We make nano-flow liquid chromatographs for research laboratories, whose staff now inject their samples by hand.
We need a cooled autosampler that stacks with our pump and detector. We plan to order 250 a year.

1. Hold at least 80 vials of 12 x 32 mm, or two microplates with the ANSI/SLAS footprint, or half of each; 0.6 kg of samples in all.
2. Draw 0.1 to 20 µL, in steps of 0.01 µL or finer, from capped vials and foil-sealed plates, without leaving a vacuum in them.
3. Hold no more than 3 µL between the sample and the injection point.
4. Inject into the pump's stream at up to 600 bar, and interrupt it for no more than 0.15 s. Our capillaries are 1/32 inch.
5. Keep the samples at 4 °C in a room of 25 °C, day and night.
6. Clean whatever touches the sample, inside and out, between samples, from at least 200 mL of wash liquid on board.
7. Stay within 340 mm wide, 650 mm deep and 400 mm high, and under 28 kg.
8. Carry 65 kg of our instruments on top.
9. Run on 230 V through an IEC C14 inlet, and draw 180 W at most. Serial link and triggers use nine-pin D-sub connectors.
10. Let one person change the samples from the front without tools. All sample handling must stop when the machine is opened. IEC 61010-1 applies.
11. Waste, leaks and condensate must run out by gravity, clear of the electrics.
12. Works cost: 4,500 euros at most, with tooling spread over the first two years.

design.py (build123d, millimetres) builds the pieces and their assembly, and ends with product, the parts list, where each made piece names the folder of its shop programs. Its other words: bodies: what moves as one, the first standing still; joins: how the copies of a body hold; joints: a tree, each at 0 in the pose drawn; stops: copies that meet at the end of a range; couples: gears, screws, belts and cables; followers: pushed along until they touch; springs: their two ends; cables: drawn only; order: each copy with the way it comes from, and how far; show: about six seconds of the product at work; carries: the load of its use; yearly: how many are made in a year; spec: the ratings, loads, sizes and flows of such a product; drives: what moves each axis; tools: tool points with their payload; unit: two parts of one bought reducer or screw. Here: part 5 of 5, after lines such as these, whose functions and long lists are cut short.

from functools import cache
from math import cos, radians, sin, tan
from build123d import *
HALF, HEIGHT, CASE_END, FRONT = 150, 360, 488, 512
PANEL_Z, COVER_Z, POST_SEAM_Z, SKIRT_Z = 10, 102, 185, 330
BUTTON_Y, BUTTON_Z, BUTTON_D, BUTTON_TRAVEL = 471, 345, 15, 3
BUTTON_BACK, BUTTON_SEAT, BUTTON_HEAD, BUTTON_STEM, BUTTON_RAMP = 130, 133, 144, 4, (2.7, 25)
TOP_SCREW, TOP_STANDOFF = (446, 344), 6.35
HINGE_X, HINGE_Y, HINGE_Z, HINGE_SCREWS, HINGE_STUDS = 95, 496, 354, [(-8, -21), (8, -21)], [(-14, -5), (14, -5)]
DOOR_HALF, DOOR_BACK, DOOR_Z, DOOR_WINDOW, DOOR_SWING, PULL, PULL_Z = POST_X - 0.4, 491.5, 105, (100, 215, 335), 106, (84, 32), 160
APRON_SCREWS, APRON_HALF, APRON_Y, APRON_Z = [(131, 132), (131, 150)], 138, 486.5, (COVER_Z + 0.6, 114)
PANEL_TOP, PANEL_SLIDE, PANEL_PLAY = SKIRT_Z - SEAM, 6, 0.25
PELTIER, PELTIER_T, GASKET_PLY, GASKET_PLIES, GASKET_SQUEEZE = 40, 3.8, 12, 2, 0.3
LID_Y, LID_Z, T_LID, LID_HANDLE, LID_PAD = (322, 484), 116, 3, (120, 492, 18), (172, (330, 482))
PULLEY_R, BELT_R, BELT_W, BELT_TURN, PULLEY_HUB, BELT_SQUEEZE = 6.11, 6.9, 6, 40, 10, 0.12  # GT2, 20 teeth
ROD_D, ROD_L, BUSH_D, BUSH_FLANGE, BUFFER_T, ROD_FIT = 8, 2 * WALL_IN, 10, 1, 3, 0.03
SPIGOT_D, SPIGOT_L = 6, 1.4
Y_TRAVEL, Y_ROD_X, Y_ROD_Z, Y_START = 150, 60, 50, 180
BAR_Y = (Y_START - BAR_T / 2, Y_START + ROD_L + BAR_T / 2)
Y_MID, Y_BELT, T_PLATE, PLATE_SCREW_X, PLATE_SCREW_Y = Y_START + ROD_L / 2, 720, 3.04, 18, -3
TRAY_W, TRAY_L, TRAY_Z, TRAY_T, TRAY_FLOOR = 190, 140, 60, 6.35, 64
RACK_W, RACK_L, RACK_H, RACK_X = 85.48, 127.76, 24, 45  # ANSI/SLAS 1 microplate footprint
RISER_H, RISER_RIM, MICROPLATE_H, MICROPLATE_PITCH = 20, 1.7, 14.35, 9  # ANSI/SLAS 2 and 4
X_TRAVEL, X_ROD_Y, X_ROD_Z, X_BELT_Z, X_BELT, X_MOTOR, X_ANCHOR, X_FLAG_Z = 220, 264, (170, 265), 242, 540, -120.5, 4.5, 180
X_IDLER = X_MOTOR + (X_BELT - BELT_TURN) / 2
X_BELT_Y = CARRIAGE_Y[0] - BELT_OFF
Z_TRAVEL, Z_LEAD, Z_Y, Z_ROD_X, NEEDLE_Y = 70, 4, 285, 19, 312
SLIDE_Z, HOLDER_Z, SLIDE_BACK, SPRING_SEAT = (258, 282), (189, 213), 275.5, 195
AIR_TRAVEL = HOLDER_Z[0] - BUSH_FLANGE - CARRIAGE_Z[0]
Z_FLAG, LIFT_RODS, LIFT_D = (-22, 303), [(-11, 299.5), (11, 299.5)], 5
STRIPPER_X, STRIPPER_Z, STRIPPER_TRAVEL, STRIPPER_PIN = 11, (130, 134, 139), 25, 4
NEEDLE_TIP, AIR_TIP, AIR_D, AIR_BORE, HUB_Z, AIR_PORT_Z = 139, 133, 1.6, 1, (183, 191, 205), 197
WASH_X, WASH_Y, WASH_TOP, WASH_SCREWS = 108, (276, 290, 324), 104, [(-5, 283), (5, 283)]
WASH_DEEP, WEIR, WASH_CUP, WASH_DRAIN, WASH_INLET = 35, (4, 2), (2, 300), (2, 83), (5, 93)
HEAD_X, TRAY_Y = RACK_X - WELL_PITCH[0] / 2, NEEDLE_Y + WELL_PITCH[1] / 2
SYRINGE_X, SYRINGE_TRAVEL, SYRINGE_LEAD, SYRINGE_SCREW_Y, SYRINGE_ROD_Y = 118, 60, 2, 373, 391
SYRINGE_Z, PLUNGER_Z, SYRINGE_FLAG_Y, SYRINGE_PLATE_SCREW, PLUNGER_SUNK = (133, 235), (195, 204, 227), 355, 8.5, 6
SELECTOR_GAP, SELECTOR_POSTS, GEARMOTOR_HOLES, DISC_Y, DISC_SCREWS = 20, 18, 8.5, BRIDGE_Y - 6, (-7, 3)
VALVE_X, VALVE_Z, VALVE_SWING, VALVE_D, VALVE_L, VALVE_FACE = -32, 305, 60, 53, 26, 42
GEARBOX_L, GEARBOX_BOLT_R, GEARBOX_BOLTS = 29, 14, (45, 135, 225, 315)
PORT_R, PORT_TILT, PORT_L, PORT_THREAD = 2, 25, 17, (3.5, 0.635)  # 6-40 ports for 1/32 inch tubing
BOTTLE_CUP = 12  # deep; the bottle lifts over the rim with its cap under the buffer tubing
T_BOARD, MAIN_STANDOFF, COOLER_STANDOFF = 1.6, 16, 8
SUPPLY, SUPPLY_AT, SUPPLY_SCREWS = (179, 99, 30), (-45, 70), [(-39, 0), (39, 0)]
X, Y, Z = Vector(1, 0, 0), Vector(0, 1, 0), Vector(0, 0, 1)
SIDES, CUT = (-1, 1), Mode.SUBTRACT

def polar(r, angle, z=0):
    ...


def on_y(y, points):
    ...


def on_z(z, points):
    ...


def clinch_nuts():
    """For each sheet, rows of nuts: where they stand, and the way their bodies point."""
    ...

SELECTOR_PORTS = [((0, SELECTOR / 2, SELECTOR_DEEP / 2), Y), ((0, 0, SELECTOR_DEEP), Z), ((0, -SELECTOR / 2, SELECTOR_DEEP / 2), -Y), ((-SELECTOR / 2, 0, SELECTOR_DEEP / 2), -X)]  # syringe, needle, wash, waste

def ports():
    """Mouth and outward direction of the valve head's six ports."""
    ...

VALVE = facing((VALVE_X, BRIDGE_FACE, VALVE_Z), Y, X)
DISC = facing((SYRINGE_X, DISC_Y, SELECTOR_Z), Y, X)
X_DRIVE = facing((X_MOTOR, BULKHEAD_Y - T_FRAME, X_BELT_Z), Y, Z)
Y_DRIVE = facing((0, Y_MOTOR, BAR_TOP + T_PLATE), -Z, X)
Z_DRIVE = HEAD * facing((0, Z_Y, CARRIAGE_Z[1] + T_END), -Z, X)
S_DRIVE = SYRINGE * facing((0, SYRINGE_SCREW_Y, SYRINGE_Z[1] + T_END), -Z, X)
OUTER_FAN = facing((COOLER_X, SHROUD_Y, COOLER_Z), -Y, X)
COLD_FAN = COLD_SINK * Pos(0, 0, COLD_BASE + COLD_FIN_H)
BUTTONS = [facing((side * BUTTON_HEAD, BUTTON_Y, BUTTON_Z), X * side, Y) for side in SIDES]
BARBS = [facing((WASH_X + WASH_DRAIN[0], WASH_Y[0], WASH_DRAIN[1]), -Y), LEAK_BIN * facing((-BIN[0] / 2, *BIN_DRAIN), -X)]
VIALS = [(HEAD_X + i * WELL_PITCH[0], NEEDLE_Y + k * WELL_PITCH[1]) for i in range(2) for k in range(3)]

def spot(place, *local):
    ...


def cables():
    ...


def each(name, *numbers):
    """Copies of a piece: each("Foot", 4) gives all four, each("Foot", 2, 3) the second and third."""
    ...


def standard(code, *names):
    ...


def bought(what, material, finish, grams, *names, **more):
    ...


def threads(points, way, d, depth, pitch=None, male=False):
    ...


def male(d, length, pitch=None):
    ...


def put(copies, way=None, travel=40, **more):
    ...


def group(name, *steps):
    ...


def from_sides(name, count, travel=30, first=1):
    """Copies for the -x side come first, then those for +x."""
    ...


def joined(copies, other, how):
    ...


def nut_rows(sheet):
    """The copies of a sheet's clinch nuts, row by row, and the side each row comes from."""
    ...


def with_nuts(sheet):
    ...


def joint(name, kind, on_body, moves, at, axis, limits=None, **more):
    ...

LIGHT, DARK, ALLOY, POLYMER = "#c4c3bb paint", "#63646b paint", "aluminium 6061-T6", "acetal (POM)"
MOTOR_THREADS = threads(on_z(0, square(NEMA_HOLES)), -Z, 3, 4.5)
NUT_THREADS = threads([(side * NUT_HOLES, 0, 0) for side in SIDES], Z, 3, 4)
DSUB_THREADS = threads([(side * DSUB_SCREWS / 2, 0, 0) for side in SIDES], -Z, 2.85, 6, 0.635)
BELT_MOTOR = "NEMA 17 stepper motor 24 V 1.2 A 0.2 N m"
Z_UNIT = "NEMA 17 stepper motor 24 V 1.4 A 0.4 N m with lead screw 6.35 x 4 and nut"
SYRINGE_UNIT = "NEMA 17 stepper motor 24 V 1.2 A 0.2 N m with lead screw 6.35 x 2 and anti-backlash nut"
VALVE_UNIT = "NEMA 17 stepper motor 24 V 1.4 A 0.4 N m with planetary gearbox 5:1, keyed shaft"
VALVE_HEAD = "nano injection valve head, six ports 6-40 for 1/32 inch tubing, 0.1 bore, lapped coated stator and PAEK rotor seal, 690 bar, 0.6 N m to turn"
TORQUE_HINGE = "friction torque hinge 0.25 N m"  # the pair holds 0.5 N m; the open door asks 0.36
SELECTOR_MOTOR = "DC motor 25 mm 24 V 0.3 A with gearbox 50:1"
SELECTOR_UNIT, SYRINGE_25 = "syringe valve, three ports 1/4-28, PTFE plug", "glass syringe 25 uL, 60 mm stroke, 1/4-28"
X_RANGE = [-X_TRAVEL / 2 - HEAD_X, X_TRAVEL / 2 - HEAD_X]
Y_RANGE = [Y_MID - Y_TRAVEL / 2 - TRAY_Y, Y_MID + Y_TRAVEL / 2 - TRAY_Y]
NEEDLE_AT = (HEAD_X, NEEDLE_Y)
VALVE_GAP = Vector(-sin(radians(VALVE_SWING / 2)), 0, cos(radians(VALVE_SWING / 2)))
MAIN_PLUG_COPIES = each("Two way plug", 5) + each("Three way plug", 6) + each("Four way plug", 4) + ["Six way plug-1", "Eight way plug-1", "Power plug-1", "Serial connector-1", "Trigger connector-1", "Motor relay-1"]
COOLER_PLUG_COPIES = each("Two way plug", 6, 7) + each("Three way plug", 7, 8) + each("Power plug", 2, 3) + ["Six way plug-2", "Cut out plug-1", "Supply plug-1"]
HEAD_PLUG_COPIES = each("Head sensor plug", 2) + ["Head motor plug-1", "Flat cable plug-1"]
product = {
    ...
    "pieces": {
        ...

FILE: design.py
        **standard("DIN6799 3.2", "Stripper clip", "Button clip"),
        **standard("DIN6799 4", "Idler clip", "Lift clip"),
        **standard("ISO7089 M3", "Washer"),
        **standard("ISO7089 M4", "X rod washer"),
        **bought("glass-epoxy insulating washer 7 x 3.2 x 3", "FR4", "green plastic", 0.2, "Insulating washer"),
        **bought("two conical spring washers DIN 6796 M3, in series", "spring steel", "blackened steel", 0.3, "Spring washers"),
        **bought("toothed lock washer DIN 6797 A4.3", "spring steel", "zinc steel", 0.2, "Toothed washer"),
        **standard("ISO4032 M3", "Hinge nut", "Catch nut"),
        **standard("ISO4032 M4", "Earth nut"),
        **standard("STUD M3x8", "Hinge stud", "Catch stud"),
        **standard("STUD M4x16", "Earth stud"),
        **standard(f"STANDOFF M3x{TOP_STANDOFF}", "Top standoff"),
        **standard(f"STANDOFF M3x{COOLER_STANDOFF}", "Short standoff"),
        **standard(f"STANDOFF M3x{MAIN_STANDOFF}", "Tall standoff"),
        **standard("BEARING 684", "Bearing inner ring", "Bearing outer ring"),
        **standard("ORING 3.3x1", "Lower hub seal"),
        **standard("ORING 4.2x1", "Upper hub seal"),
        **standard("ORING 0.74x1.02", "Needle seal"),
        **bought("spacer 6 x 3.2 x 4", "brass", "nickel", 0.7, "Board spacer", "Lug spacer"),
        **bought("spacer 6 x 3.2 x 5", "brass", "nickel", 0.9, "Switch spacer"),
        **bought("spacer 6 x 3.2 x 8", "brass", "nickel", 1.4, "Valve switch spacer"),
        **bought("spacer 6 x 3.2 x 20", "brass", "nickel", 3.4, "Gearmotor spacer"),
        **bought("ground stainless shaft 8 h6 x 284.5, both ends stepped to 6 and tapped M4", "stainless steel 420", "stainless steel", 109, "Guide rod",
                 threads=threads([(0, 0, -SPIGOT_L)], Z, 4, 11) + threads([(0, 0, ROD_L + SPIGOT_L)], -Z, 4, 11)),
        **bought("ground stainless shaft 6 h6 x 156", "stainless steel 420", "stainless steel", 34, "Z rod"),
        **bought("ground stainless shaft 6 h6 x 117", "stainless steel 420", "stainless steel", 26, "Syringe rod"),
        **bought("flanged polymer bush 8 x 10 x 12", POLYMER, "#e6d9a8 plastic", 0.7, "X bush", "Y bush"),
        **bought("flanged polymer bush 6 x 8 x 12", POLYMER, "#e6d9a8 plastic", 0.5, "Z bush", "Syringe bush"),
        **bought(BELT_MOTOR, "steel", "blackened steel", 165, "Belt motor", threads=MOTOR_THREADS),
        **bought(BELT_MOTOR, "steel", "steel", 55, "Belt motor rotor"),
        **bought(Z_UNIT, "steel", "blackened steel", 225, "Z motor", threads=MOTOR_THREADS),
        **bought(Z_UNIT, "steel", "stainless steel", 88, "Z lead screw"),
        **bought(Z_UNIT, POLYMER, "black plastic", 3, "Z nut", threads=NUT_THREADS),
        **bought(SYRINGE_UNIT, "steel", "blackened steel", 165, "Syringe motor", threads=MOTOR_THREADS),
        **bought(SYRINGE_UNIT, "steel", "stainless steel", 76, "Syringe lead screw"),
        **bought(SYRINGE_UNIT, POLYMER, "black plastic", 3, "Syringe nut", threads=NUT_THREADS),
        **bought(VALVE_UNIT, "steel", "blackened steel", 430, "Valve drive", threads=threads([polar(GEARBOX_BOLT_R, a) for a in GEARBOX_BOLTS], -Z, 3, 6)),
        **bought(VALVE_UNIT, "steel", "steel", 5, "Valve drive shaft"),
        **bought(VALVE_HEAD, "stainless steel 316", "stainless steel", 210, "Valve head", threads=[t for mouth, way in ports() for t in threads([mouth], -way, PORT_THREAD[0], 7, PORT_THREAD[1])]),
        **bought(VALVE_HEAD, "stainless steel 316", "stainless steel", 25, "Valve rotor"),
        **bought(TORQUE_HINGE, "zinc", "black paint", 18, "Hinge base", threads=threads(on_y(APRON_Y - HINGE_Y, HINGE_SCREWS), Y, 3, 6)),
        **bought(TORQUE_HINGE, "zinc", "black paint", 14, "Hinge leaf"),
        **bought("snap-in recessed pull 84 x 32", "ABS", "#63646b plastic", 12, "Door pull"),
        **bought(SELECTOR_MOTOR, "steel", "zinc steel", 85, "Gearmotor", threads=threads([(0, side * GEARMOTOR_HOLES, 0) for side in SIDES], -Z, 3, 5)),
        **bought(SELECTOR_MOTOR, "steel", "steel", 3, "Gearmotor shaft"),
        **bought("GT2 pulley, 20 teeth, bore 5", "aluminium", "aluminium", 6, "Pulley", threads=threads([(8, 0, 3.2)], -X, 3, 5.5)),
        **bought("GT2 idler, 20 teeth, with two ball bearings, bore 5", "aluminium", "aluminium", 5, "Idler"),
        **bought(f"GT2 toothed belt 6 wide, endless, {Y_BELT} long", "rubber", "black rubber", 6, "Y belt"),
        **bought(f"GT2 toothed belt 6 wide, endless, {X_BELT} long", "rubber", "black rubber", 5, "X belt"),
        **bought("slotted optical switch 5 V, 5 mm gap, wired", "PC", "black plastic", 2, "Optical switch"),
        **bought("reed switch in flanged housing, wired, closes within 15 mm", "ABS", "black plastic", 3, "Cover switch"),
        **bought("magnet in housing, for the reed switch", "ABS", "black plastic", 5, "Magnet"),
        **bought("magnetic door catch 10 N with floating pole plates, flanged", "ABS", "black plastic", 10, "Door catch"),
        **bought("self-adhesive strike plate 30 x 8, for the door catch", "steel", "zinc steel", 1.5, "Strike plate"),
        **bought("NTC thermistor probe 10 k", "aluminium", "black plastic", 0.5, "Thermistor"),
        **bought("bimetal thermal cut-out 80 C 10 A", "steel", "white plastic", 2, "Thermal cut out"),
        **bought("Peltier module 40 x 40, 12 V 4.5 A", "ceramic", "white plastic", 22, "Peltier module"),
        **bought("fan 120 x 25 with brushless motor 24 V 4 W", "PBT-GF30", "#111113 plastic", 110, "Outer fan"),
        **bought("fan 120 x 25 with brushless motor 24 V 4 W", "PBT-GF30", "#111113 plastic", 50, "Outer impeller"),
        **bought("fan 80 x 25 with brushless motor 24 V 1.5 W", "PBT-GF30", "#111113 plastic", 55, "Inner fan"),
        **bought("fan 80 x 25 with brushless motor 24 V 1.5 W", "PBT-GF30", "#111113 plastic", 25, "Inner impeller"),
        **bought("wire fan guard 120", "steel", "chrome", 35, "Fan guard"),
        **bought("enclosed switching power supply 100-240 V to 24 V 8.3 A 200 W with power factor correction", "aluminium", "aluminium", 520, "Power supply", threads=threads(on_z(0, SUPPLY_SCREWS), Z, 3, 5)),
        **bought("snap-in mains inlet IEC C14 with two fuses T2.5 A and two-pole rocker switch", "PA6 V0", "#111113 plastic", 35, "Mains module"),
        **bought("diaphragm air pump 24 V 3 W", "PPS-GF40", "black plastic", 90, "Compressor"),
        **bought("anti-vibration mount 10 x 8, M3 male and female", "steel", "black rubber", 2, "Pump mount", threads=male(3, 5) + threads([(0, 0, 8)], -Z, 3, 4.5)),
        **bought("crimped ring tag M4", "brass", "tin", 0.6, "Earth lug"),
        **bought("D-sub DE-9 pin connector, right angle", "steel", "nickel", 9, "Serial connector", threads=DSUB_THREADS),
        **bought("D-sub DE-9 socket connector, right angle", "steel", "nickel", 9, "Trigger connector", threads=DSUB_THREADS),
        **bought("D-sub jack screw 4-40", "brass", "nickel", 0.8, "Jack screw", threads=male(2.85, 6, 0.635)),
        **bought("board relay, coil 24 V, one make contact 10 A", "PA6 V0", "#111113 plastic", 10, "Motor relay"),
        **bought("JST PH header and plug, 2 way", "PA6 V0", "white plastic", 0.2, "Two way plug"),
        **bought("JST PH header and plug, 3 way", "PA6 V0", "white plastic", 0.3, "Three way plug"),
        **bought("JST PH header and plug, 4 way", "PA6 V0", "white plastic", 0.4, "Four way plug"),
        **bought("JST PH header and plug, 6 way", "PA6 V0", "white plastic", 0.5, "Six way plug"),
        **bought("JST PH header and plug, 8 way", "PA6 V0", "white plastic", 0.7, "Eight way plug"),
        **bought("JST PH side header and plug, 3 way", "PA6 V0", "white plastic", 0.4, "Head sensor plug"),
        **bought("JST PH side header and plug, 4 way", "PA6 V0", "white plastic", 0.5, "Head motor plug"),
        **bought("JST PH side header and plug, 8 way", "PA6 V0", "white plastic", 0.9, "Flat cable plug"),
        **bought("JST VH header and plug, 2 way, 10 A", "PA6 V0", "white plastic", 1.2, "Power plug"),
        **bought("JST VH header B2P3 and plug, 3 way without the middle pin, 10 A", "PA6 V0", "white plastic", 1.5, "Cut out plug"),
        **bought("Molex Mini-Fit Jr header and plug, 2 way, 9 A", "PA6 V0", "white plastic", 2, "Supply plug"),
        **bought("round moulded plug of the auxiliary lead", "PVC", "#111113 plastic", 5, "Lead plug"),
        **bought(SELECTOR_UNIT, "PTFE", "white plastic", 35, "Syringe valve", threads=[t for mouth, way in SELECTOR_PORTS for t in threads([mouth], -way, 6.35, 8, 0.907)]),
        **bought(SELECTOR_UNIT, "PTFE", "white plastic", 3, "Syringe valve plug"),
        **bought(SYRINGE_25, "glass", "clear", 12, "Syringe barrel", threads=threads([(0, 0, 0)], Z, 6.35, 7, 0.907, True)),
        **bought(SYRINGE_25, "stainless steel 316", "stainless steel", 3, "Syringe plunger"),
        **bought("PTFE syringe seal washer", "PTFE", "white plastic", 0.1, "Syringe seal"),
        **bought("flangeless tube nut 1/4-28 with ferrule for 1/16 inch tubing", "PEEK", "blue plastic", 1, "Tube nut", threads=male(6.35, 7.9, 0.907)),
        **bought("flangeless tube nut 1/4-28 with ferrule for 1/32 inch tubing", "PEEK", "green plastic", 1, "Buffer nut", threads=male(6.35, 7.9, 0.907)),
        **bought("nut 6-40 with ferrule for 1/32 inch tubing", "stainless steel 316", "stainless steel", 1, "Port nut", threads=male(PORT_THREAD[0], 6, PORT_THREAD[1])),
        **bought("finger-tight needle union M8 x 1", "PEEK", "#c9a26b plastic", 1.8, "Needle union", threads=male(8, 8, 1)),
        **bought("PEEK-clad fused silica sample needle 1/32 inch, 0.075 bore", "glass", "#c9a26b plastic", 0.2, "Sample needle"),
        **bought("hose barb M6", "PP", "white plastic", 0.6, "Drain barb", threads=male(6, 12)),
        **bought("tube fitting M3", "PP", "white plastic", 0.2, "Waste barb", threads=male(3, 6)),
        **bought("banjo hose barb M3", "brass", "nickel", 1.5, "Air elbow", threads=male(3, 4)),
        **bought("snap-in bulkhead hose barb 6 mm", "PP", "white plastic", 0.5, "Waste outlet"),
        **bought("wash bottle 250 mL with cap", "PP", "white plastic", 40, "Wash bottle"),
        **bought("sample vial 12 x 32 with pre-slit septum cap", "glass", "clear", 3, "Vial"),
        **bought("96-well microplate ANSI/SLAS with foil seal", "PP", "clear", 55, "Microplate"),
    },
    "bodies": {
        "frame": ["Base-1"],
        "tray": ["Tray-1", "Y flag-1", "Belt anchor-1", "Belt clamp-1", *each("Yoke", 2), *each("Y bush", 4), *each("Tray screw", 6), *each("Clamp screw", 2),
                 "Rack-1", "Plate riser-1", "Microplate-1", *each("Vial", len(VIALS))],
        "Y rotor": ["Belt motor rotor-1", "Pulley-1", "Pulley screw-1"],
        "X rotor": ["Belt motor rotor-2", "Pulley-2", "Pulley screw-2"],
        "Y idler": ["Idler-1"],
        "X idler": ["Idler-2"],
        "head": ["Carriage-1", "Head top-1", "Head foot-1", "X flag-1", "Belt anchor-2", "Belt clamp-2", "Z motor-1", "Bearing outer ring-1", "Head board-1", "Optical switch-3", "Switch screw-2", "Loop clamp-2",
                 "Loop post-1", *each("Loop post screw", 2), *each("Loop clamp screw", 3, 4), *each("X bush", 4), *each("Anchor screw", 2), *each("Clamp screw", 3, 4), *each("Head screw", 4), *each("Z rod", 2), *each("Motor screw", 4), *each("Board spacer", 2),
                 *each("Head board screw", 2), *HEAD_PLUG_COPIES],
        "Z rotor": ["Z lead screw-1", "Bearing inner ring-1"],
        "needle slide": ["Needle slide-1", "Z nut-1", "Z flag-1", "Needle union-1", "Sample needle-1", "Line guide-1", "Line guide screw-1", *each("Z nut screw", 2), *each("Z bush", 4)],
        "air holder": ["Air holder-1", "Needle hub-1", "Lower hub seal-1", "Upper hub seal-1", "Needle seal-1", "Air needle-1", "Air nut-1", "Air elbow-1", "Optical switch-4", "Stripper switch screw-1", "Switch spacer-1",
                       *each("Lift rod", 2), *each("Lift clip", 2), *each("Lift screw", 2), *each("Z bush", 5, 8), *each("Needle spring", 2)],
        "stripper": ["Stripper foot-1", "Stripper clip-1", *each("Stripper pin", 2), *each("Stripper spring", 2)],
        "plunger": ["Plunger slide-1", "Syringe nut-1", "Syringe flag-1", "Syringe plunger-1", "Plunger screw-1", "Plunger keeper-1", *each("Keeper screw", 2), *each("Syringe bush", 2), *each("Syringe nut screw", 2)],
        "syringe rotor": ["Syringe lead screw-1", "Bearing inner ring-2"],
        "selector": ["Slotted disc-1", "Gearmotor shaft-1", "Syringe valve plug-1", *each("Disc screw", 2)],
        "valve rotor": ["Valve shaft-1", "Valve drive shaft-1", "Stop pin-1", "Valve set screw-1", "Valve rotor-1"],
        "outer impeller": ["Outer impeller-1"],
        "inner impeller": ["Inner impeller-1"],
        "cooling cover": ["Cooling cover-1", "Lid pad-1"],
        "front cover": ["Right post-1", "Left post-1", "Right cover side-1", "Left cover side-1", "Apron-1", "Header-1", *each("Side pane", 2), *each("Tie screw", 8), *each("Hinge base", 2), *each("Hinge screw", 4),
                        *each("Button housing", 2), *each("Button spring", 2), *each("Cover runner", 2), "Door catch-1", *each("Catch stud", 2), *each("Catch nut", 2)],
        "door": ["Door-1", "Door pane-1", "Door pull-1", *each("Magnet", 2), "Strike plate-1", *each("Hinge leaf", 2), *each("Hinge stud", 4), *each("Hinge nut", 4)],
        "right button": ["Button-1", "Button clip-1"],
        "left button": ["Button-2", "Button clip-2"],
    },
    "joins": [
        *joined(each("Waste outlet", 2), "Base-1", "snap"), ["Drain outlet-1", "Drip tray-1", "weld"],
        *[[copy, f"{sheet}-1", "press"] for sheet in clinch_nuts() for copies, _ in nut_rows(sheet) for copy in copies],
        ["Floor pad-1", "Base-1", "glue"], ["Rear pad-1", "Rear plate-1", "glue"], ["Drip tray-1", "Floor pad-1", "rests"], ["Side pad-1", "Right wall-1", "glue"], ["Side pad-2", "Left wall-1", "glue"],
        ["Roof pad-1", "Shelf-1", "glue"], ["Bulkhead pad-1", "Bulkhead-1", "glue"], ["Roof liner-1", "Bulkhead-1", "glue"], ["Front pad-1", "Base-1", "glue"],
        ["Tray rest-1", "Floor pad-1", "glue"], ["Drip tray-1", "Tray rest-1", "rests"], ["Lead seal-1", "Roof pad-1", "press"],
        ["Rear liner-1", "Roof pad-1", "glue"], ["Sill pad-1", "Front bar-1", "glue"], ["Sill filler-1", "Sill pad-1", "glue"], ["Lid pad-1", "Cooling cover-1", "glue"],
        *[[copy, bar, "press"] for copy, bar in zip(each("Bar dowel", 4), ["Rear bar-1", "Front bar-1"] * 2)],
        *[[copy, other, "glue"] for copy, other in zip(each("Cooler gasket", GASKET_PLIES), ["Rear plate-1", *each("Cooler gasket", GASKET_PLIES)])],
        *joined(each("Buffer", 2), "Guide rod-2", "press"), *joined(each("Buffer", 3, 4), "Guide rod-4", "press"),
        *joined(each("Y bush", 2), "Yoke-1", "press"), *joined(each("Y bush", 3, 4), "Yoke-2", "press"), *joined(each("X bush", 4), "Carriage-1", "press"),
        *joined(each("Z bush", 4) + ["Z flag-1"], "Needle slide-1", "press"), *joined(each("Z bush", 5, 8), "Air holder-1", "press"),
        *joined(each("Syringe bush", 2) + ["Syringe flag-1"], "Plunger slide-1", "press"),
        ["Y flag-1", "Tray-1", "press"], ["X flag-1", "Carriage-1", "press"], ["Idler pin-1", "Front bar-1", "press"],
        *joined(each("Z rod", 2) + ["Bearing outer ring-1"], "Head foot-1", "press"), *joined(["Syringe rod-1", "Bearing outer ring-2"], "Syringe foot-1", "press"),
        ["Bearing inner ring-1", "Z lead screw-1", "press"], ["Bearing inner ring-2", "Syringe lead screw-1", "press"],
        ["Sample needle-1", "Needle union-1", "crimp"],  # a ferrule grips the needle, and lets go when the union is undone
        ["Air needle-1", "Needle hub-1", "weld"],
        *joined(each("Stripper pin", 2), "Stripper foot-1", "press"), ["Stop pin-1", "Valve shaft-1", "press"],
        ["Top standoff-1", "Right wall-1", "press"], ["Top standoff-2", "Left wall-1", "press"],
        ["Cable bush-1", "Board deck-1", "snap"], ["Cable bush-2", "Bulkhead-1", "snap"], *joined(each("Cable bush", 3, 4) + ["Line bush-1"], "Bridge-1", "snap"),
        ["Shelf edging-1", "Shelf-1", "glue"], *joined(each("Harness edging", 2) + ["Head edging-1"], "Bulkhead-1", "glue"), ["Lead clip-1", "Right wall-1", "glue"],
        ["Fan lead bush-1", "Rear plate-1", "glue"], ["Fan lead bush-2", "Shroud-1", "glue"],
        *joined(each("Short standoff", 4) + ["Earth stud-1"], "Shelf-1", "press"), *joined(each("Tall standoff", 6), "Board deck-1", "press"),
        *joined(MAIN_PLUG_COPIES, "Main board-1", "solder"), *joined(COOLER_PLUG_COPIES, "Cooler board-1", "solder"), *joined(HEAD_PLUG_COPIES, "Head board-1", "solder"),
        ["Thermistor-1", "Bulkhead pad-1", "glue"], *joined(["Thermistor-2", "Thermal cut out-1"], "Rear plate-1", "glue"),
        ["Option blank-1", "Rear panel-1", "glue"], ["Mains module-1", "Rear panel-1", "snap"],
        *joined(["Right post-1", "Side pane-1", "Button housing-1", "Cover runner-1"], "Right cover side-1", "glue"), *joined(["Left post-1", "Side pane-2", "Button housing-2", "Cover runner-2"], "Left cover side-1", "glue"),
        *joined(["Door pane-1", *each("Magnet", 2), "Strike plate-1"], "Door-1", "glue"), ["Door pull-1", "Door-1", "snap"], *joined(each("Hinge stud", 4), "Door-1", "press"), *joined(each("Catch stud", 2), "Apron-1", "press"),
        *joined(["Rack-1", "Plate riser-1"], "Tray-1", "rests"), ["Microplate-1", "Plate riser-1", "rests"], *joined(each("Vial", len(VIALS)), "Rack-1", "rests"),
        *joined(each("Holder insert", 2), "Bottle holder-1", "press"),  # the knurled inserts are melted in
        ["Wash bottle-1", "Bottle holder-1", "rests"],
    ],
    "joints": [
        joint("Y", "slide", "frame", "tray", (Y_ROD_X, TRAY_Y, Y_ROD_Z), Y, Y_RANGE),
        joint("X", "slide", "frame", "head", (HEAD_X, X_ROD_Y, X_ROD_Z[1]), X, X_RANGE),
        joint("Z", "slide", "head", "needle slide", (HEAD_X, Z_Y, sum(SLIDE_Z) / 2), Z, [-Z_TRAVEL, 0]),
        joint("syringe", "slide", "frame", "plunger", (SYRINGE_X, SYRINGE_ROD_Y, PLUNGER_Z[1]), Z, [-SYRINGE_TRAVEL, 0]),
        joint("syringe valve", "hinge", "frame", "selector", DISC.position, Y, [-90, 90]),
        joint("injection valve", "hinge", "frame", "valve rotor", spot(VALVE, 0, 0, VALVE_L), Y, [0, VALVE_SWING]),
        joint("air needle", "slide", "head", "air holder", (HEAD_X, Z_Y, sum(HOLDER_Z) / 2), Z, [-AIR_TRAVEL, 0]),
        joint("stripper", "slide", "air holder", "stripper", (*NEEDLE_AT, sum(HOLDER_Z) / 2), Z, [0, STRIPPER_TRAVEL]),
        joint("Y motor", "hinge", "frame", "Y rotor", Y_DRIVE.position, Z),
        joint("X motor", "hinge", "frame", "X rotor", X_DRIVE.position, Y),
        joint("Y idler", "hinge", "frame", "Y idler", (0, BAR_Y[1], Y_ROD_Z), Z),
        joint("X idler", "hinge", "frame", "X idler", (X_IDLER, X_BELT_Y, X_BELT_Z), Y),
        joint("Z motor", "hinge", "head", "Z rotor", Z_DRIVE.position, Z),
        joint("syringe motor", "hinge", "frame", "syringe rotor", S_DRIVE.position, Z),
        joint("outer fan", "hinge", "frame", "outer impeller", spot(OUTER_FAN, 0, 0, 10), Y),
        joint("inner fan", "hinge", "frame", "inner impeller", spot(COLD_FAN, 0, 0, 10), Y),
        joint("front cover", "slide", "frame", "front cover", (0, CASE_END, SKIRT_Z), Y, [0, 230], comes_out=True, after={"right button": BUTTON_TRAVEL, "left button": BUTTON_TRAVEL}),
        joint("cooling cover", "slide", "frame", "cooling cover", (0, sum(LID_Y) / 2, LID_Z), Y, [0, 195], comes_out=True, after={"door": DOOR_SWING}),
        joint("door", "hinge", "front cover", "door", (0, HINGE_Y, HINGE_Z), X, [0, DOOR_SWING], holds_by=["Hinge leaf-1", "Hinge base-1"]),
        joint("right button", "slide", "front cover", "right button", BUTTONS[0].position, X, [0, BUTTON_TRAVEL]),
        joint("left button", "slide", "front cover", "left button", BUTTONS[1].position, -X, [0, BUTTON_TRAVEL]),
    ],
    "stops": [
        {"joint": "Y", "at": Y_RANGE[0], "between": ["Y bush-3", "Buffer-1"]}, {"joint": "Y", "at": Y_RANGE[1], "between": ["Y bush-2", "Buffer-2"]},
        {"joint": "X", "at": X_RANGE[0], "between": ["X bush-2", "Buffer-3"]}, {"joint": "X", "at": X_RANGE[1], "between": ["X bush-4", "Buffer-4"]},
        *[{"joint": "Z", "at": at, "between": ["Needle slide-1", "Carriage-1"]} for at in (-Z_TRAVEL, 0)],
        *[{"joint": "syringe", "at": at, "between": ["Plunger slide-1", "Bridge-1"]} for at in (-SYRINGE_TRAVEL, 0)],
        *[{"joint": "injection valve", "at": at, "between": ["Stop pin-1", "Valve body-1"]} for at in (0, VALVE_SWING)],
    ],
    "couples": [
        {"follows": "Y motor", "drive": "Y", "ratio": 360 / BELT_TURN, "between": ["Pulley-1", "Belt clamp-1"], "belt": "Y belt-1"},
        {"follows": "X motor", "drive": "X", "ratio": 360 / BELT_TURN, "between": ["Pulley-2", "Belt clamp-2"], "belt": "X belt-1"},
        {"follows": "Y idler", "drive": "Y motor", "between": ["Idler-1", "Pulley-1"], "belt": "Y belt-1"},
        {"follows": "X idler", "drive": "X motor", "between": ["Idler-2", "Pulley-2"], "belt": "X belt-1"},
        {"follows": "Z motor", "drive": "Z", "ratio": -360 / Z_LEAD, "between": ["Z lead screw-1", "Z nut-1"], "unit": True},
        {"follows": "syringe motor", "drive": "syringe", "ratio": -360 / SYRINGE_LEAD, "between": ["Syringe lead screw-1", "Syringe nut-1"], "unit": True},
    ],
    "followers": [
        {"joint": "air needle", "between": ["Lift clip-1", "Needle slide-1"], "toward": -1},
        {"joint": "stripper", "between": ["Stripper foot-1", "Vial-1", "Wash port-1", "Microplate-1"], "toward": -1},
    ],
    "springs": [
        *[{"copy": copy, "from": ["air holder", [HEAD_X + x, y, SPRING_SEAT]], "to": ["needle slide", [HEAD_X + x, y, SLIDE_Z[0]]]} for copy, (x, y) in zip(each("Needle spring", 2), LIFT_RODS)],
        *[{"copy": copy, "from": ["stripper", [HEAD_X + side * STRIPPER_X, NEEDLE_Y, STRIPPER_Z[2]]], "to": ["air holder", [HEAD_X + side * STRIPPER_X, NEEDLE_Y, HOLDER_Z[0]]]}
          for copy, side in zip(each("Stripper spring", 2), SIDES)],
        *[{"copy": copy, "from": ["front cover", [side * BUTTON_SEAT, BUTTON_Y, BUTTON_Z]], "to": [body, [side * BUTTON_HEAD, BUTTON_Y, BUTTON_Z]]}
          for copy, side, body in zip(each("Button spring", 2), SIDES, ("right button", "left button"))],
    ],
    "drives": [
        {"joint": "Y", "by": ["Belt motor-1", "Belt motor rotor-1"], "rated": 25, "peak": 31, "speed": 100},
        {"joint": "X", "by": ["Belt motor-2", "Belt motor rotor-2"], "rated": 25, "peak": 31, "speed": 150},
        {"joint": "Z", "by": ["Z motor-1", "Z lead screw-1"], "rated": 160, "peak": 280, "speed": 40},
        {"joint": "syringe", "by": ["Syringe motor-1", "Syringe lead screw-1"], "rated": 30, "peak": 150, "speed": 20},
        {"joint": "syringe valve", "by": ["Gearmotor-1", "Gearmotor shaft-1"], "rated": 0.2, "peak": 0.5, "speed": 360},
        {"joint": "injection valve", "by": ["Valve drive-1", "Valve drive shaft-1"], "rated": 1.3, "peak": 1.8, "speed": 650},
        {"joint": "outer fan", "by": ["Outer fan-1", "Outer impeller-1"], "rated": 0.008, "peak": 0.015, "speed": 15000},
        {"joint": "inner fan", "by": ["Inner fan-1", "Inner impeller-1"], "rated": 0.003, "peak": 0.005, "speed": 15000},
    ],
    "tools": [{"on": "Tray-1", "at": [0, TRAY_Y, TRAY_FLOOR], "payload_kg": 0.6}, {"on": "Sample needle-1", "at": [*NEEDLE_AT, NEEDLE_TIP], "payload_kg": 0}],
    # Mains, 100 to 240 V and 2 A at most: inlet, two fuses and the two-pole rocker, which cuts all drives, then the supply. The inlet's earth has
    #   its own tag, toothed washer and nut on the stud; the supply's tag lies above, under a second washer and nut.
    # 24 V, 8.3 A from the supply, of which 6.7 A are drawn. Main board (2 A, fused at 3 A): a TMC2226 for each stepper (four cores; 1.1 A for X, Y and the syringe,
    #   1.35 A for the injection valve and for Z, by the flat cable and the head board), a DRV8871 for the syringe valve's gearmotor (0.3 A), a MOSFET for the air pump (0.13 A, fused at 0.5 A).
    #   Cooler board (4.7 A): a MOSFET switches the two Peltier modules in series through the 80 C cut-out; a second one switches both fans (0.23 A, fused at 0.5 A).
    #   Its own 5 V regulator feeds the thermostat's processor and both thermistors; a six-core link joins it to the main board.
    #   Supply, cut-out, modules, fans and probes each have a plug of their own kind, so that no lead fits where it does harm.
    # 5 V, 0.3 A from the main board's converter: processor, serial driver, eight optical switches (three cores each; Z home and stripper by the flat cable),
    #   the first cover switch and the auxiliary lead. The switches' magnets ride on the door, 5 from their faces, so the first switch stops the run when the door is lifted or the front cover is drawn off;
    #   so does a trigger input. The second switch then cuts the 24 V of all motor drivers through the motor relay, which a timer apart from the processor lets go 0.15 s late. No axis has a brake.
    # The frame is bare zinc plate, screwed together; the painted covers are earthed through the bare seats of their screws.
    "cables": cables(),
    # Set screws, and all screws of the tray, the head and the plunger slide, go in with threadlocker. The Peltier modules and cold blocks are bedded in thermal compound, on skimmed seats.
    # The frame is built up on its right wall; the left wall closes it, and the base comes last.
    "order": [
        *with_nuts("Right wall"), put(["Top standoff-1", "Side pad-1", "Lead clip-1"], X),
        group("rear yoke", put("Yoke-2"), put(each("Y bush", 3, 4), -Y)),
        group("front yoke", put("Yoke-1"), put(each("Y bush", 2), Y)),
        group("Y motor", put("Motor plate-1"), put(["Belt motor-1", "Belt motor rotor-1"], Z), put(each("Y motor screw", 4), -Z), put("Pulley-1", -Z), put("Pulley screw-1", X)),
        group("Y axis", put("Tray-1"), put("Y flag-1", Z), put(["@rear yoke"], -Z), put(["@front yoke"], -Z), put("Belt anchor-1", -Z), put(each("Tray screw", 6), Z),
              put(each("Guide rod", 2), Y, 300), put("Buffer-1", -Y), put("Buffer-2", Y), put("Rear bar-1", -Y), put("Front bar-1", Y),
              put(each("Y rod screw", 2), -Y), put(each("Y rod screw", 3, 4), Y), put("Optical switch-1", Y, 20), put("Switch screw-1", Y, 20),
              put("Idler-1", Y), put(["@Y motor"], Z), put("Y belt-1", in_place="threaded"), put("Idler pin-1", Z), put(each("Motor plate screw", 2), Z),
              put("Belt clamp-1", path=[[-1.5, 0, 0], [0, 0, -30]]), put(each("Clamp screw", 2), X, 20), *from_sides("Bar dowel", 2), *from_sides("Bar pad", 2)),
        put(["@Y axis"], X, 300), put(each("Bar screw", 4), -X),
        group("cooler board", put("Cooler board-1"), put(COOLER_PLUG_COPIES, Z)),
        group("shelf", *with_nuts("Shelf"), put("Shelf edging-1", Z), put(each("Short standoff", 4) + ["Earth stud-1"], -Z), put("Power supply-1", Z), put(each("Supply screw", 2), -Z), put(each("Pump mount", 2), Z), put("Compressor-1", Z),
              put(each("Pump screw", 2), Z), *[put(copy, Z) for copy in ("Toothed washer-1", "Earth lug-1", "Earth nut-1", "Earth lug-2", "Toothed washer-2", "Earth nut-2")],
              put(["@cooler board"], Z), put(each("Cooler board screw", 4), Z), put("Roof pad-1", -Z)),
        put(["@shelf"], X, 300), put(each("Shelf screw", 2), -X), put("Rear liner-1", -Y),
        group("main board", put("Main board-1"), put(MAIN_PLUG_COPIES, Z)),
        group("deck", *with_nuts("Board deck"), put(each("Tall standoff", 6), -Z), put("Cable bush-1", Z), put(["@main board"], Z), put(each("Main board screw", 6), Z)),
        put(["@deck"], X, 300), put(each("Deck screw", 2), -X),
        group("bulkhead", *with_nuts("Bulkhead"), put(["Cable bush-2", "Head edging-1", *each("Harness edging", 2)], Y), put(["Belt motor-2", "Belt motor rotor-2"], -Y), put(each("X motor screw", 4), Y), put("Pulley-2", Y), put("Pulley screw-2", Z),
              put("Idler post-1", Y), put("Post screw-1", -Y), put("Idler-2", Y), put("Idler clip-1", -Z, 15), put("Optical switch-2", Y), put("X switch screw-1", Y),
              put("Roof liner-1", -Z), put("Wash port-1", -Z), put(each("Wash port screw", 2), Z), put("Drain barb-1", -Y), put("Waste barb-1", Y), put("Bulkhead pad-1", -Y), put("Thermistor-1", -Y),
              put("X belt-1", in_place="threaded")),
        put(["@bulkhead"], X, 300), put(each("Bulkhead screw", 2), -X),
        *[group(f"lift rod {k}", put(f"Lift rod-{k}"), put(f"Lift clip-{k}", X, 15)) for k in (1, 2)],
        group("needle slide", put("Needle slide-1"), put(each("Z bush", 2) + ["Z flag-1"], Z), put(["@lift rod 1"], Z, 90), put(["@lift rod 2"], Z, 90), put(each("Z bush", 3, 4), -Z),
              put("Line guide-1", Y), put("Line guide screw-1", Z)),

        group("Z drive", put("Head top-1"), put("Loop post-1", Z), put(each("Loop post screw", 2), -Z), put(["Z motor-1", "Z lead screw-1", "Z nut-1"], Z, 170), put(each("Motor screw", 4), -Z), put("Optical switch-3", -Z), put("Switch screw-2", -Z),
              put(["@needle slide"], -Z, 160), put(each("Z nut screw", 2), -Z)),
        group("air needle", put("Needle hub-1"), put("Air needle-1", -Z), put("Lower hub seal-1", -Z, 70), put(["Upper hub seal-1", "Needle seal-1"], Z, 20)),
        group("stripper", put("Stripper foot-1"), put(each("Stripper pin", 2), Z), put(each("Stripper spring", 2), Z, 80)),
        group("air holder", put("Air holder-1"), put(each("Z bush", 5, 6), Z), put(each("Z bush", 7, 8), -Z), put(["@air needle"], Z, 80), put("Air nut-1", Z), put("Air elbow-1", Y), put(["@stripper"], -Z, 80), put("Stripper clip-1", X, 20),
              put("Switch spacer-1", Z), put("Optical switch-4", Z), put("Stripper switch screw-1", Z)),
        group("head foot", put("Head foot-1"), put(["Bearing outer ring-1", "Bearing inner ring-1"], Z), put(each("Z rod", 2), Z)),
        group("head board", put("Head board-1"), put(HEAD_PLUG_COPIES, -Y)),
        group("head", put("Carriage-1"), put(each("X bush", 2), -X), put(each("X bush", 3, 4), X), put("X flag-1", -Y), put("Belt anchor-2", -Y), put(each("Anchor screw", 2), Y),
              put(["@Z drive"], Y, 70), put(each("Head screw", 2), Z), put("Loop clamp-2", -Y), put(each("Loop clamp screw", 3, 4), -Y), put(each("Needle spring", 2), -Z, 70), put(["@air holder"], -Z, 90),
              put(each("Lift screw", 2), -Z), put(["@head foot"], -Z, 170), put(each("Head screw", 3, 4), -Z), put("Sample needle-1", Z, 210), put("Needle union-1", Z),
              put(each("Board spacer", 2), -Y), put(["@head board"], -Y), put(each("Head board screw", 2), -Y), put(each("Guide rod", 3, 4), X, 300), put("Buffer-3", -X), put("Buffer-4", X)),
        put(["@head"], path=[[3, 0, 0], [0, 300, 0]]), put(each("X rod washer", 2), -X), put(each("X rod screw", 2), -X),
        put("Belt clamp-2", path=[[0, 0, -4], [0, 12.5, 0], [0, 0, -18], [0, -12.5, 0], [100, 0, 0]]), put(each("Clamp screw", 3, 4), Z, 110),
        put("Loop trough-1", X, 140), put(each("Trough screw", 2), Y), put("Loop clamp-1", Y), put(each("Loop clamp screw", 2), Y),
        group("plunger slide", put("Plunger slide-1"), put(["Syringe bush-1", "Syringe flag-1"], Z), put("Syringe bush-2", -Z)),
        group("syringe foot", put("Syringe foot-1"), put(["Bearing outer ring-2", "Bearing inner ring-2"], Z), put("Syringe rod-1", Z)),
        group("syringe drive", put("Syringe top-1"), put(["Syringe motor-1", "Syringe lead screw-1", "Syringe nut-1"], Z, 120), put(each("Motor screw", 5, 8), -Z), put("Optical switch-5", -Z),
              put("Switch screw-3", -Z), put(["@plunger slide"], -Z, 110), put(each("Syringe nut screw", 2), -Z), put(["@syringe foot"], -Z, 120)),
        group("gearmotor", put("Gearmotor plate-1"), put(["Gearmotor-1", "Gearmotor shaft-1"], -Y), put(each("Gearmotor screw", 2), Y), put("Slotted disc-1", Y), put("Disc screw-1", -Z)),
        group("valve shaft", put("Valve shaft-1"), put("Stop pin-1", VALVE_GAP, 50)),
        group("bridge", *with_nuts("Bridge"), put(each("Cable bush", 3, 4) + ["Line bush-1"], Y), put(["Syringe valve-1", "Syringe valve plug-1"], Y), put(each("Syringe valve screw", 2), Y), put(each("Gearmotor spacer", 2), -Y, 80), put(["@gearmotor"], -Y, 80),
              put("Disc screw-2", -Z), put(each("Gearmotor plate screw", 2), -Y), put("Optical switch-6", -Z), put("Disc switch screw-1", -Y), put(["@syringe drive"], -Y, 70), put(each("Syringe plate screw", 4), Y),
              put("Buffer nut-1", Y), put("Tube nut-1", Z), put("Tube nut-2", -X), put("Syringe seal-1", -Z, 20),
              put(["Syringe barrel-1", "Syringe plunger-1"], path=[[0, 0, -7.5], [0, 40, 0]], aside={copy: [0, 0, -20] for copy in ("Plunger slide-1", "Syringe nut-1", "Syringe flag-1", *each("Syringe bush", 2), *each("Syringe nut screw", 2))}),
              put("Plunger keeper-1", -X, 20), put(each("Keeper screw", 2), Z, 15), put("Plunger screw-1", -Z, 15),
              put(["Valve drive-1", "Valve drive shaft-1"], -Y, 80), put("Valve body-1", Y), put(each("Valve drive screw", 4), Y),
              put(["@valve shaft"], Y), put("Valve set screw-1", VALVE_GAP), put(["Valve head-1", "Valve rotor-1"], Y), put(each("Valve head screw", 2), Y),
              *[put(f"Port nut-{k + 1}", Vector(way.X, way.Z, -way.Y), 20) for k, (_, way) in enumerate(ports())],
              put(each("Valve switch spacer", 2), Y), put(each("Optical switch", 7, 8), path=[[0, 0, 12], [0, 40, 0]]), put(each("Valve switch screw", 2), Y),
              put("Leak bin-1", Y), put(each("Leak bin screw", 2), -Y), put("Drain barb-2", BARBS[1].z_axis.direction)),
        put(["@bridge"], path=[[3, 0, 0], [0, 200, 0]]), put(each("Bridge screw", 2), -X),
        group("left wall", *with_nuts("Left wall"), put(["Top standoff-2", "Side pad-2"], -X)), put(["@left wall"], X), put(each("X rod washer", 3, 4), X),
        put([*each("Bar screw", 5, 8), "Stay screw-1", *[copy for name in ("Shelf", "Deck", "Bulkhead", "Bridge", "X rod") for copy in each(f"{name} screw", 3, 4)]], X),
        group("microplate", put("Plate riser-1"), put("Microplate-1", Z)), *[put([copy], path=[[0, 0, 5], [0, 260, 0]]) for copy in ("Rack-1", "@microplate")], put(each("Vial", len(VIALS)), Z, 25),
        group("drip tray", put("Drip tray-1"), put("Drain outlet-1", Y)),
        group("base", *with_nuts("Base"), put(each("Waste outlet", 2), Y), put("Floor pad-1", Z), put("Tray rest-1", Z), put("Front pad-1", -Y), put(["@drip tray"], path=[[0, -27, 0], [0, 0, 100]])),
        put(["@base"], -Z, 110), put(each("Foot", 4), -Z), put(each("Foot screw", 4) + each("Base screw", 2), -Z),
        put("Sill pad-1", Z, 60), put("Sill filler-1", Z, 60),
        group("cover switch", *with_nuts("Switch bracket"), put(each("Cover switch", 2), Y), put(each("Cover switch screw", 4), Y)),
        put(["Right rail-1", "Left rail-1"], Y, 200), *from_sides("Cover track", 1), *from_sides("Rail screw", 2), put(["@cover switch"], Z), put(each("Bracket screw", 2), Z),
        group("cooling cover", put("Cooling cover-1"), put("Lid pad-1", Z)), put(["@cooling cover"], Y, 195),
        group("bottle holder", put("Bottle holder-1"), put(each("Holder insert", 2), X)), put(["@bottle holder"], Y, 80), put(each("Holder screw", 2), X), put("Wash bottle-1", path=[[0, 0, BOTTLE_CUP + 1], [0, 90, 0]]),
        group("shroud", put("Shroud-1"), put("Fan lead bush-2", -Y), put(["Outer fan-1", "Outer impeller-1"], -Y), put(each("Outer fan screw", 4), Y), put("Fan guard-1", -Y), put(each("Outer fan screw", 5, 8), -Y)),
        group("cooler", *with_nuts("Rear plate"), put("Fan lead bush-1", Y), put(each("Heat sink", 2), -Y), put(each("Sink screw", 4), Y), put("Rear pad-1", Y), put(["Thermistor-2", "Thermal cut out-1", *each("Peltier module", 2)], Y), put(each("Cold block", 2), Y),
              *[put(copy, Y) for copy in each("Cooler gasket", GASKET_PLIES)], put("Cold sink-1", Y), put(each("Insulating washer", 4), Y), put(each("Spring washers", 4), Y), put(each("Cooler screw", 4), Y, 70), put(["Inner fan-1", "Inner impeller-1"], Y),
              put(each("Inner fan screw", 4), Y), put(["@shroud"], -Y), put(each("Shroud screw", 3), -Z), put(each("Shroud screw", 4, 6), Z), put(each("Washer", 5, 6), -Y), put(each("Rear screw", 5, 6), -Y)),
        put(["@cooler"], -Y, 110), put(each("Base screw", 3, 4), -Z), put("Lead seal-1", Z, 160),
        group("rear panel", put("Rear panel-1"), put(["Option blank-1", "Mains module-1"], -Y)),
        put(["@rear panel"], -Y, 50), put(each("Washer", 4), -Y), put(each("Rear screw", 4) + each("Jack screw", 4), -Y),
        put(each("Lug spacer", 2), -Y), *[put(f"{name} panel-1", path=[[0, -PANEL_SLIDE, 0], [side * 30, 0, 0]]) for name, side in zip(("Right", "Left"), SIDES)],
        put(each("Washer", 7, 8), -Y), put(each("Lug screw", 2), -Y),
        put("Front skirt-1", Y, 220), *from_sides("Panel screw", 2), put(each("Panel screw", 5, 6), Y),
        put("Top cover-1", path=[[0, -3, 0], [0, 0, 50]]), *from_sides("Top screw", 1), put("Lead plug-1", -X),
        *[group(f"{name.lower()} post", put(f"{name} post-1"), put(f"{name} cover side-1", X * side), put([f"Side pane-{k}", f"Button housing-{k}", f"Cover runner-{k}"], X * -side))
          for name, k, side in (("Right", 1, -1), ("Left", 2, 1))],
        group("apron", put("Apron-1"), put(each("Catch stud", 2), -Z), put("Door catch-1", Z), put(each("Catch nut", 2), Z)),
        group("front cover", put("Door-1"), put(each("Hinge stud", 4) + ["Door pull-1"], Y), put("Door pane-1", -Y), put([*each("Magnet", 2), "Strike plate-1"], -Y), *[put([f"Hinge base-{k}", f"Hinge leaf-{k}"], -Y) for k in (1, 2)],
              put(each("Hinge nut", 4), -Y), put("Header-1", -Y), put(each("Hinge screw", 4), -Y), put(["@right post"], -X), put(["@left post"], X), put(["@apron"], -Y, 220), put(each("Tie screw", 8), -Y)),
        put(["@front cover"], Y, 230), *from_sides("Button spring", 1), *from_sides("Button", 1), put(each("Button clip", 2), -Y, 15),
    ],
    "show": [
        {"move": {"door": DOOR_SWING}, "seconds": 0.5},
        {"move": {"cooling cover": 150}, "seconds": 0.4},
        {"move": {"cooling cover": 0}, "seconds": 0.4},
        {"move": {"door": 0}, "seconds": 0.4},
        {"move": {"right button": BUTTON_TRAVEL, "left button": BUTTON_TRAVEL}, "seconds": 0.1},
        *[{"move": move | {"outer fan": 360 * k, "inner fan": 360 * k}, "seconds": seconds} for k, (move, seconds) in enumerate([
            ({"front cover": 230}, 0.5),
            ({"Z": 1 - Z_TRAVEL}, 0.5),
            ({"syringe": -SYRINGE_TRAVEL}, 0.6),
            ({"injection valve": VALVE_SWING, "Z": 0}, 0.5),
            ({"X": WASH_X - HEAD_X, "Y": Y_RANGE[1]}, 0.6),
            ({"Z": 5 - Z_TRAVEL}, 0.5),
            ({"syringe": 0, "injection valve": 0}, 0.5),
            ({"Z": 0, "syringe valve": 90}, 0.5),
            ({"X": MICROPLATE_PITCH / 2 - RACK_X - HEAD_X, "Y": NEEDLE_Y - TRAY_Y - 3.5 * MICROPLATE_PITCH, "syringe valve": 0}, 0.7),
            ({"Z": -50}, 0.4)], 1)],
    ],
    "carries": [{"on": ["Top cover-1"], "newtons": 640}, {"on": ["Tray-1"], "newtons": 6}],
    "spec": {"size": [300, 575, 360], "grams": 21000, "volts": 230, "watts": 180,
             "work": [{"drive": "injection valve", "by": "motor", "out": "injection valve", "travel": VALVE_SWING, "newtons": 600, "rated": 1300}],
             "flows": [{"of": "water", "bar": 0, "in": [WASH_X, NEEDLE_Y, WASH_TOP - 20], "out": [WASH_X + WASH_DRAIN[0], WASH_Y[0] - 5, WASH_DRAIN[1]], "bore": 2}]},
}
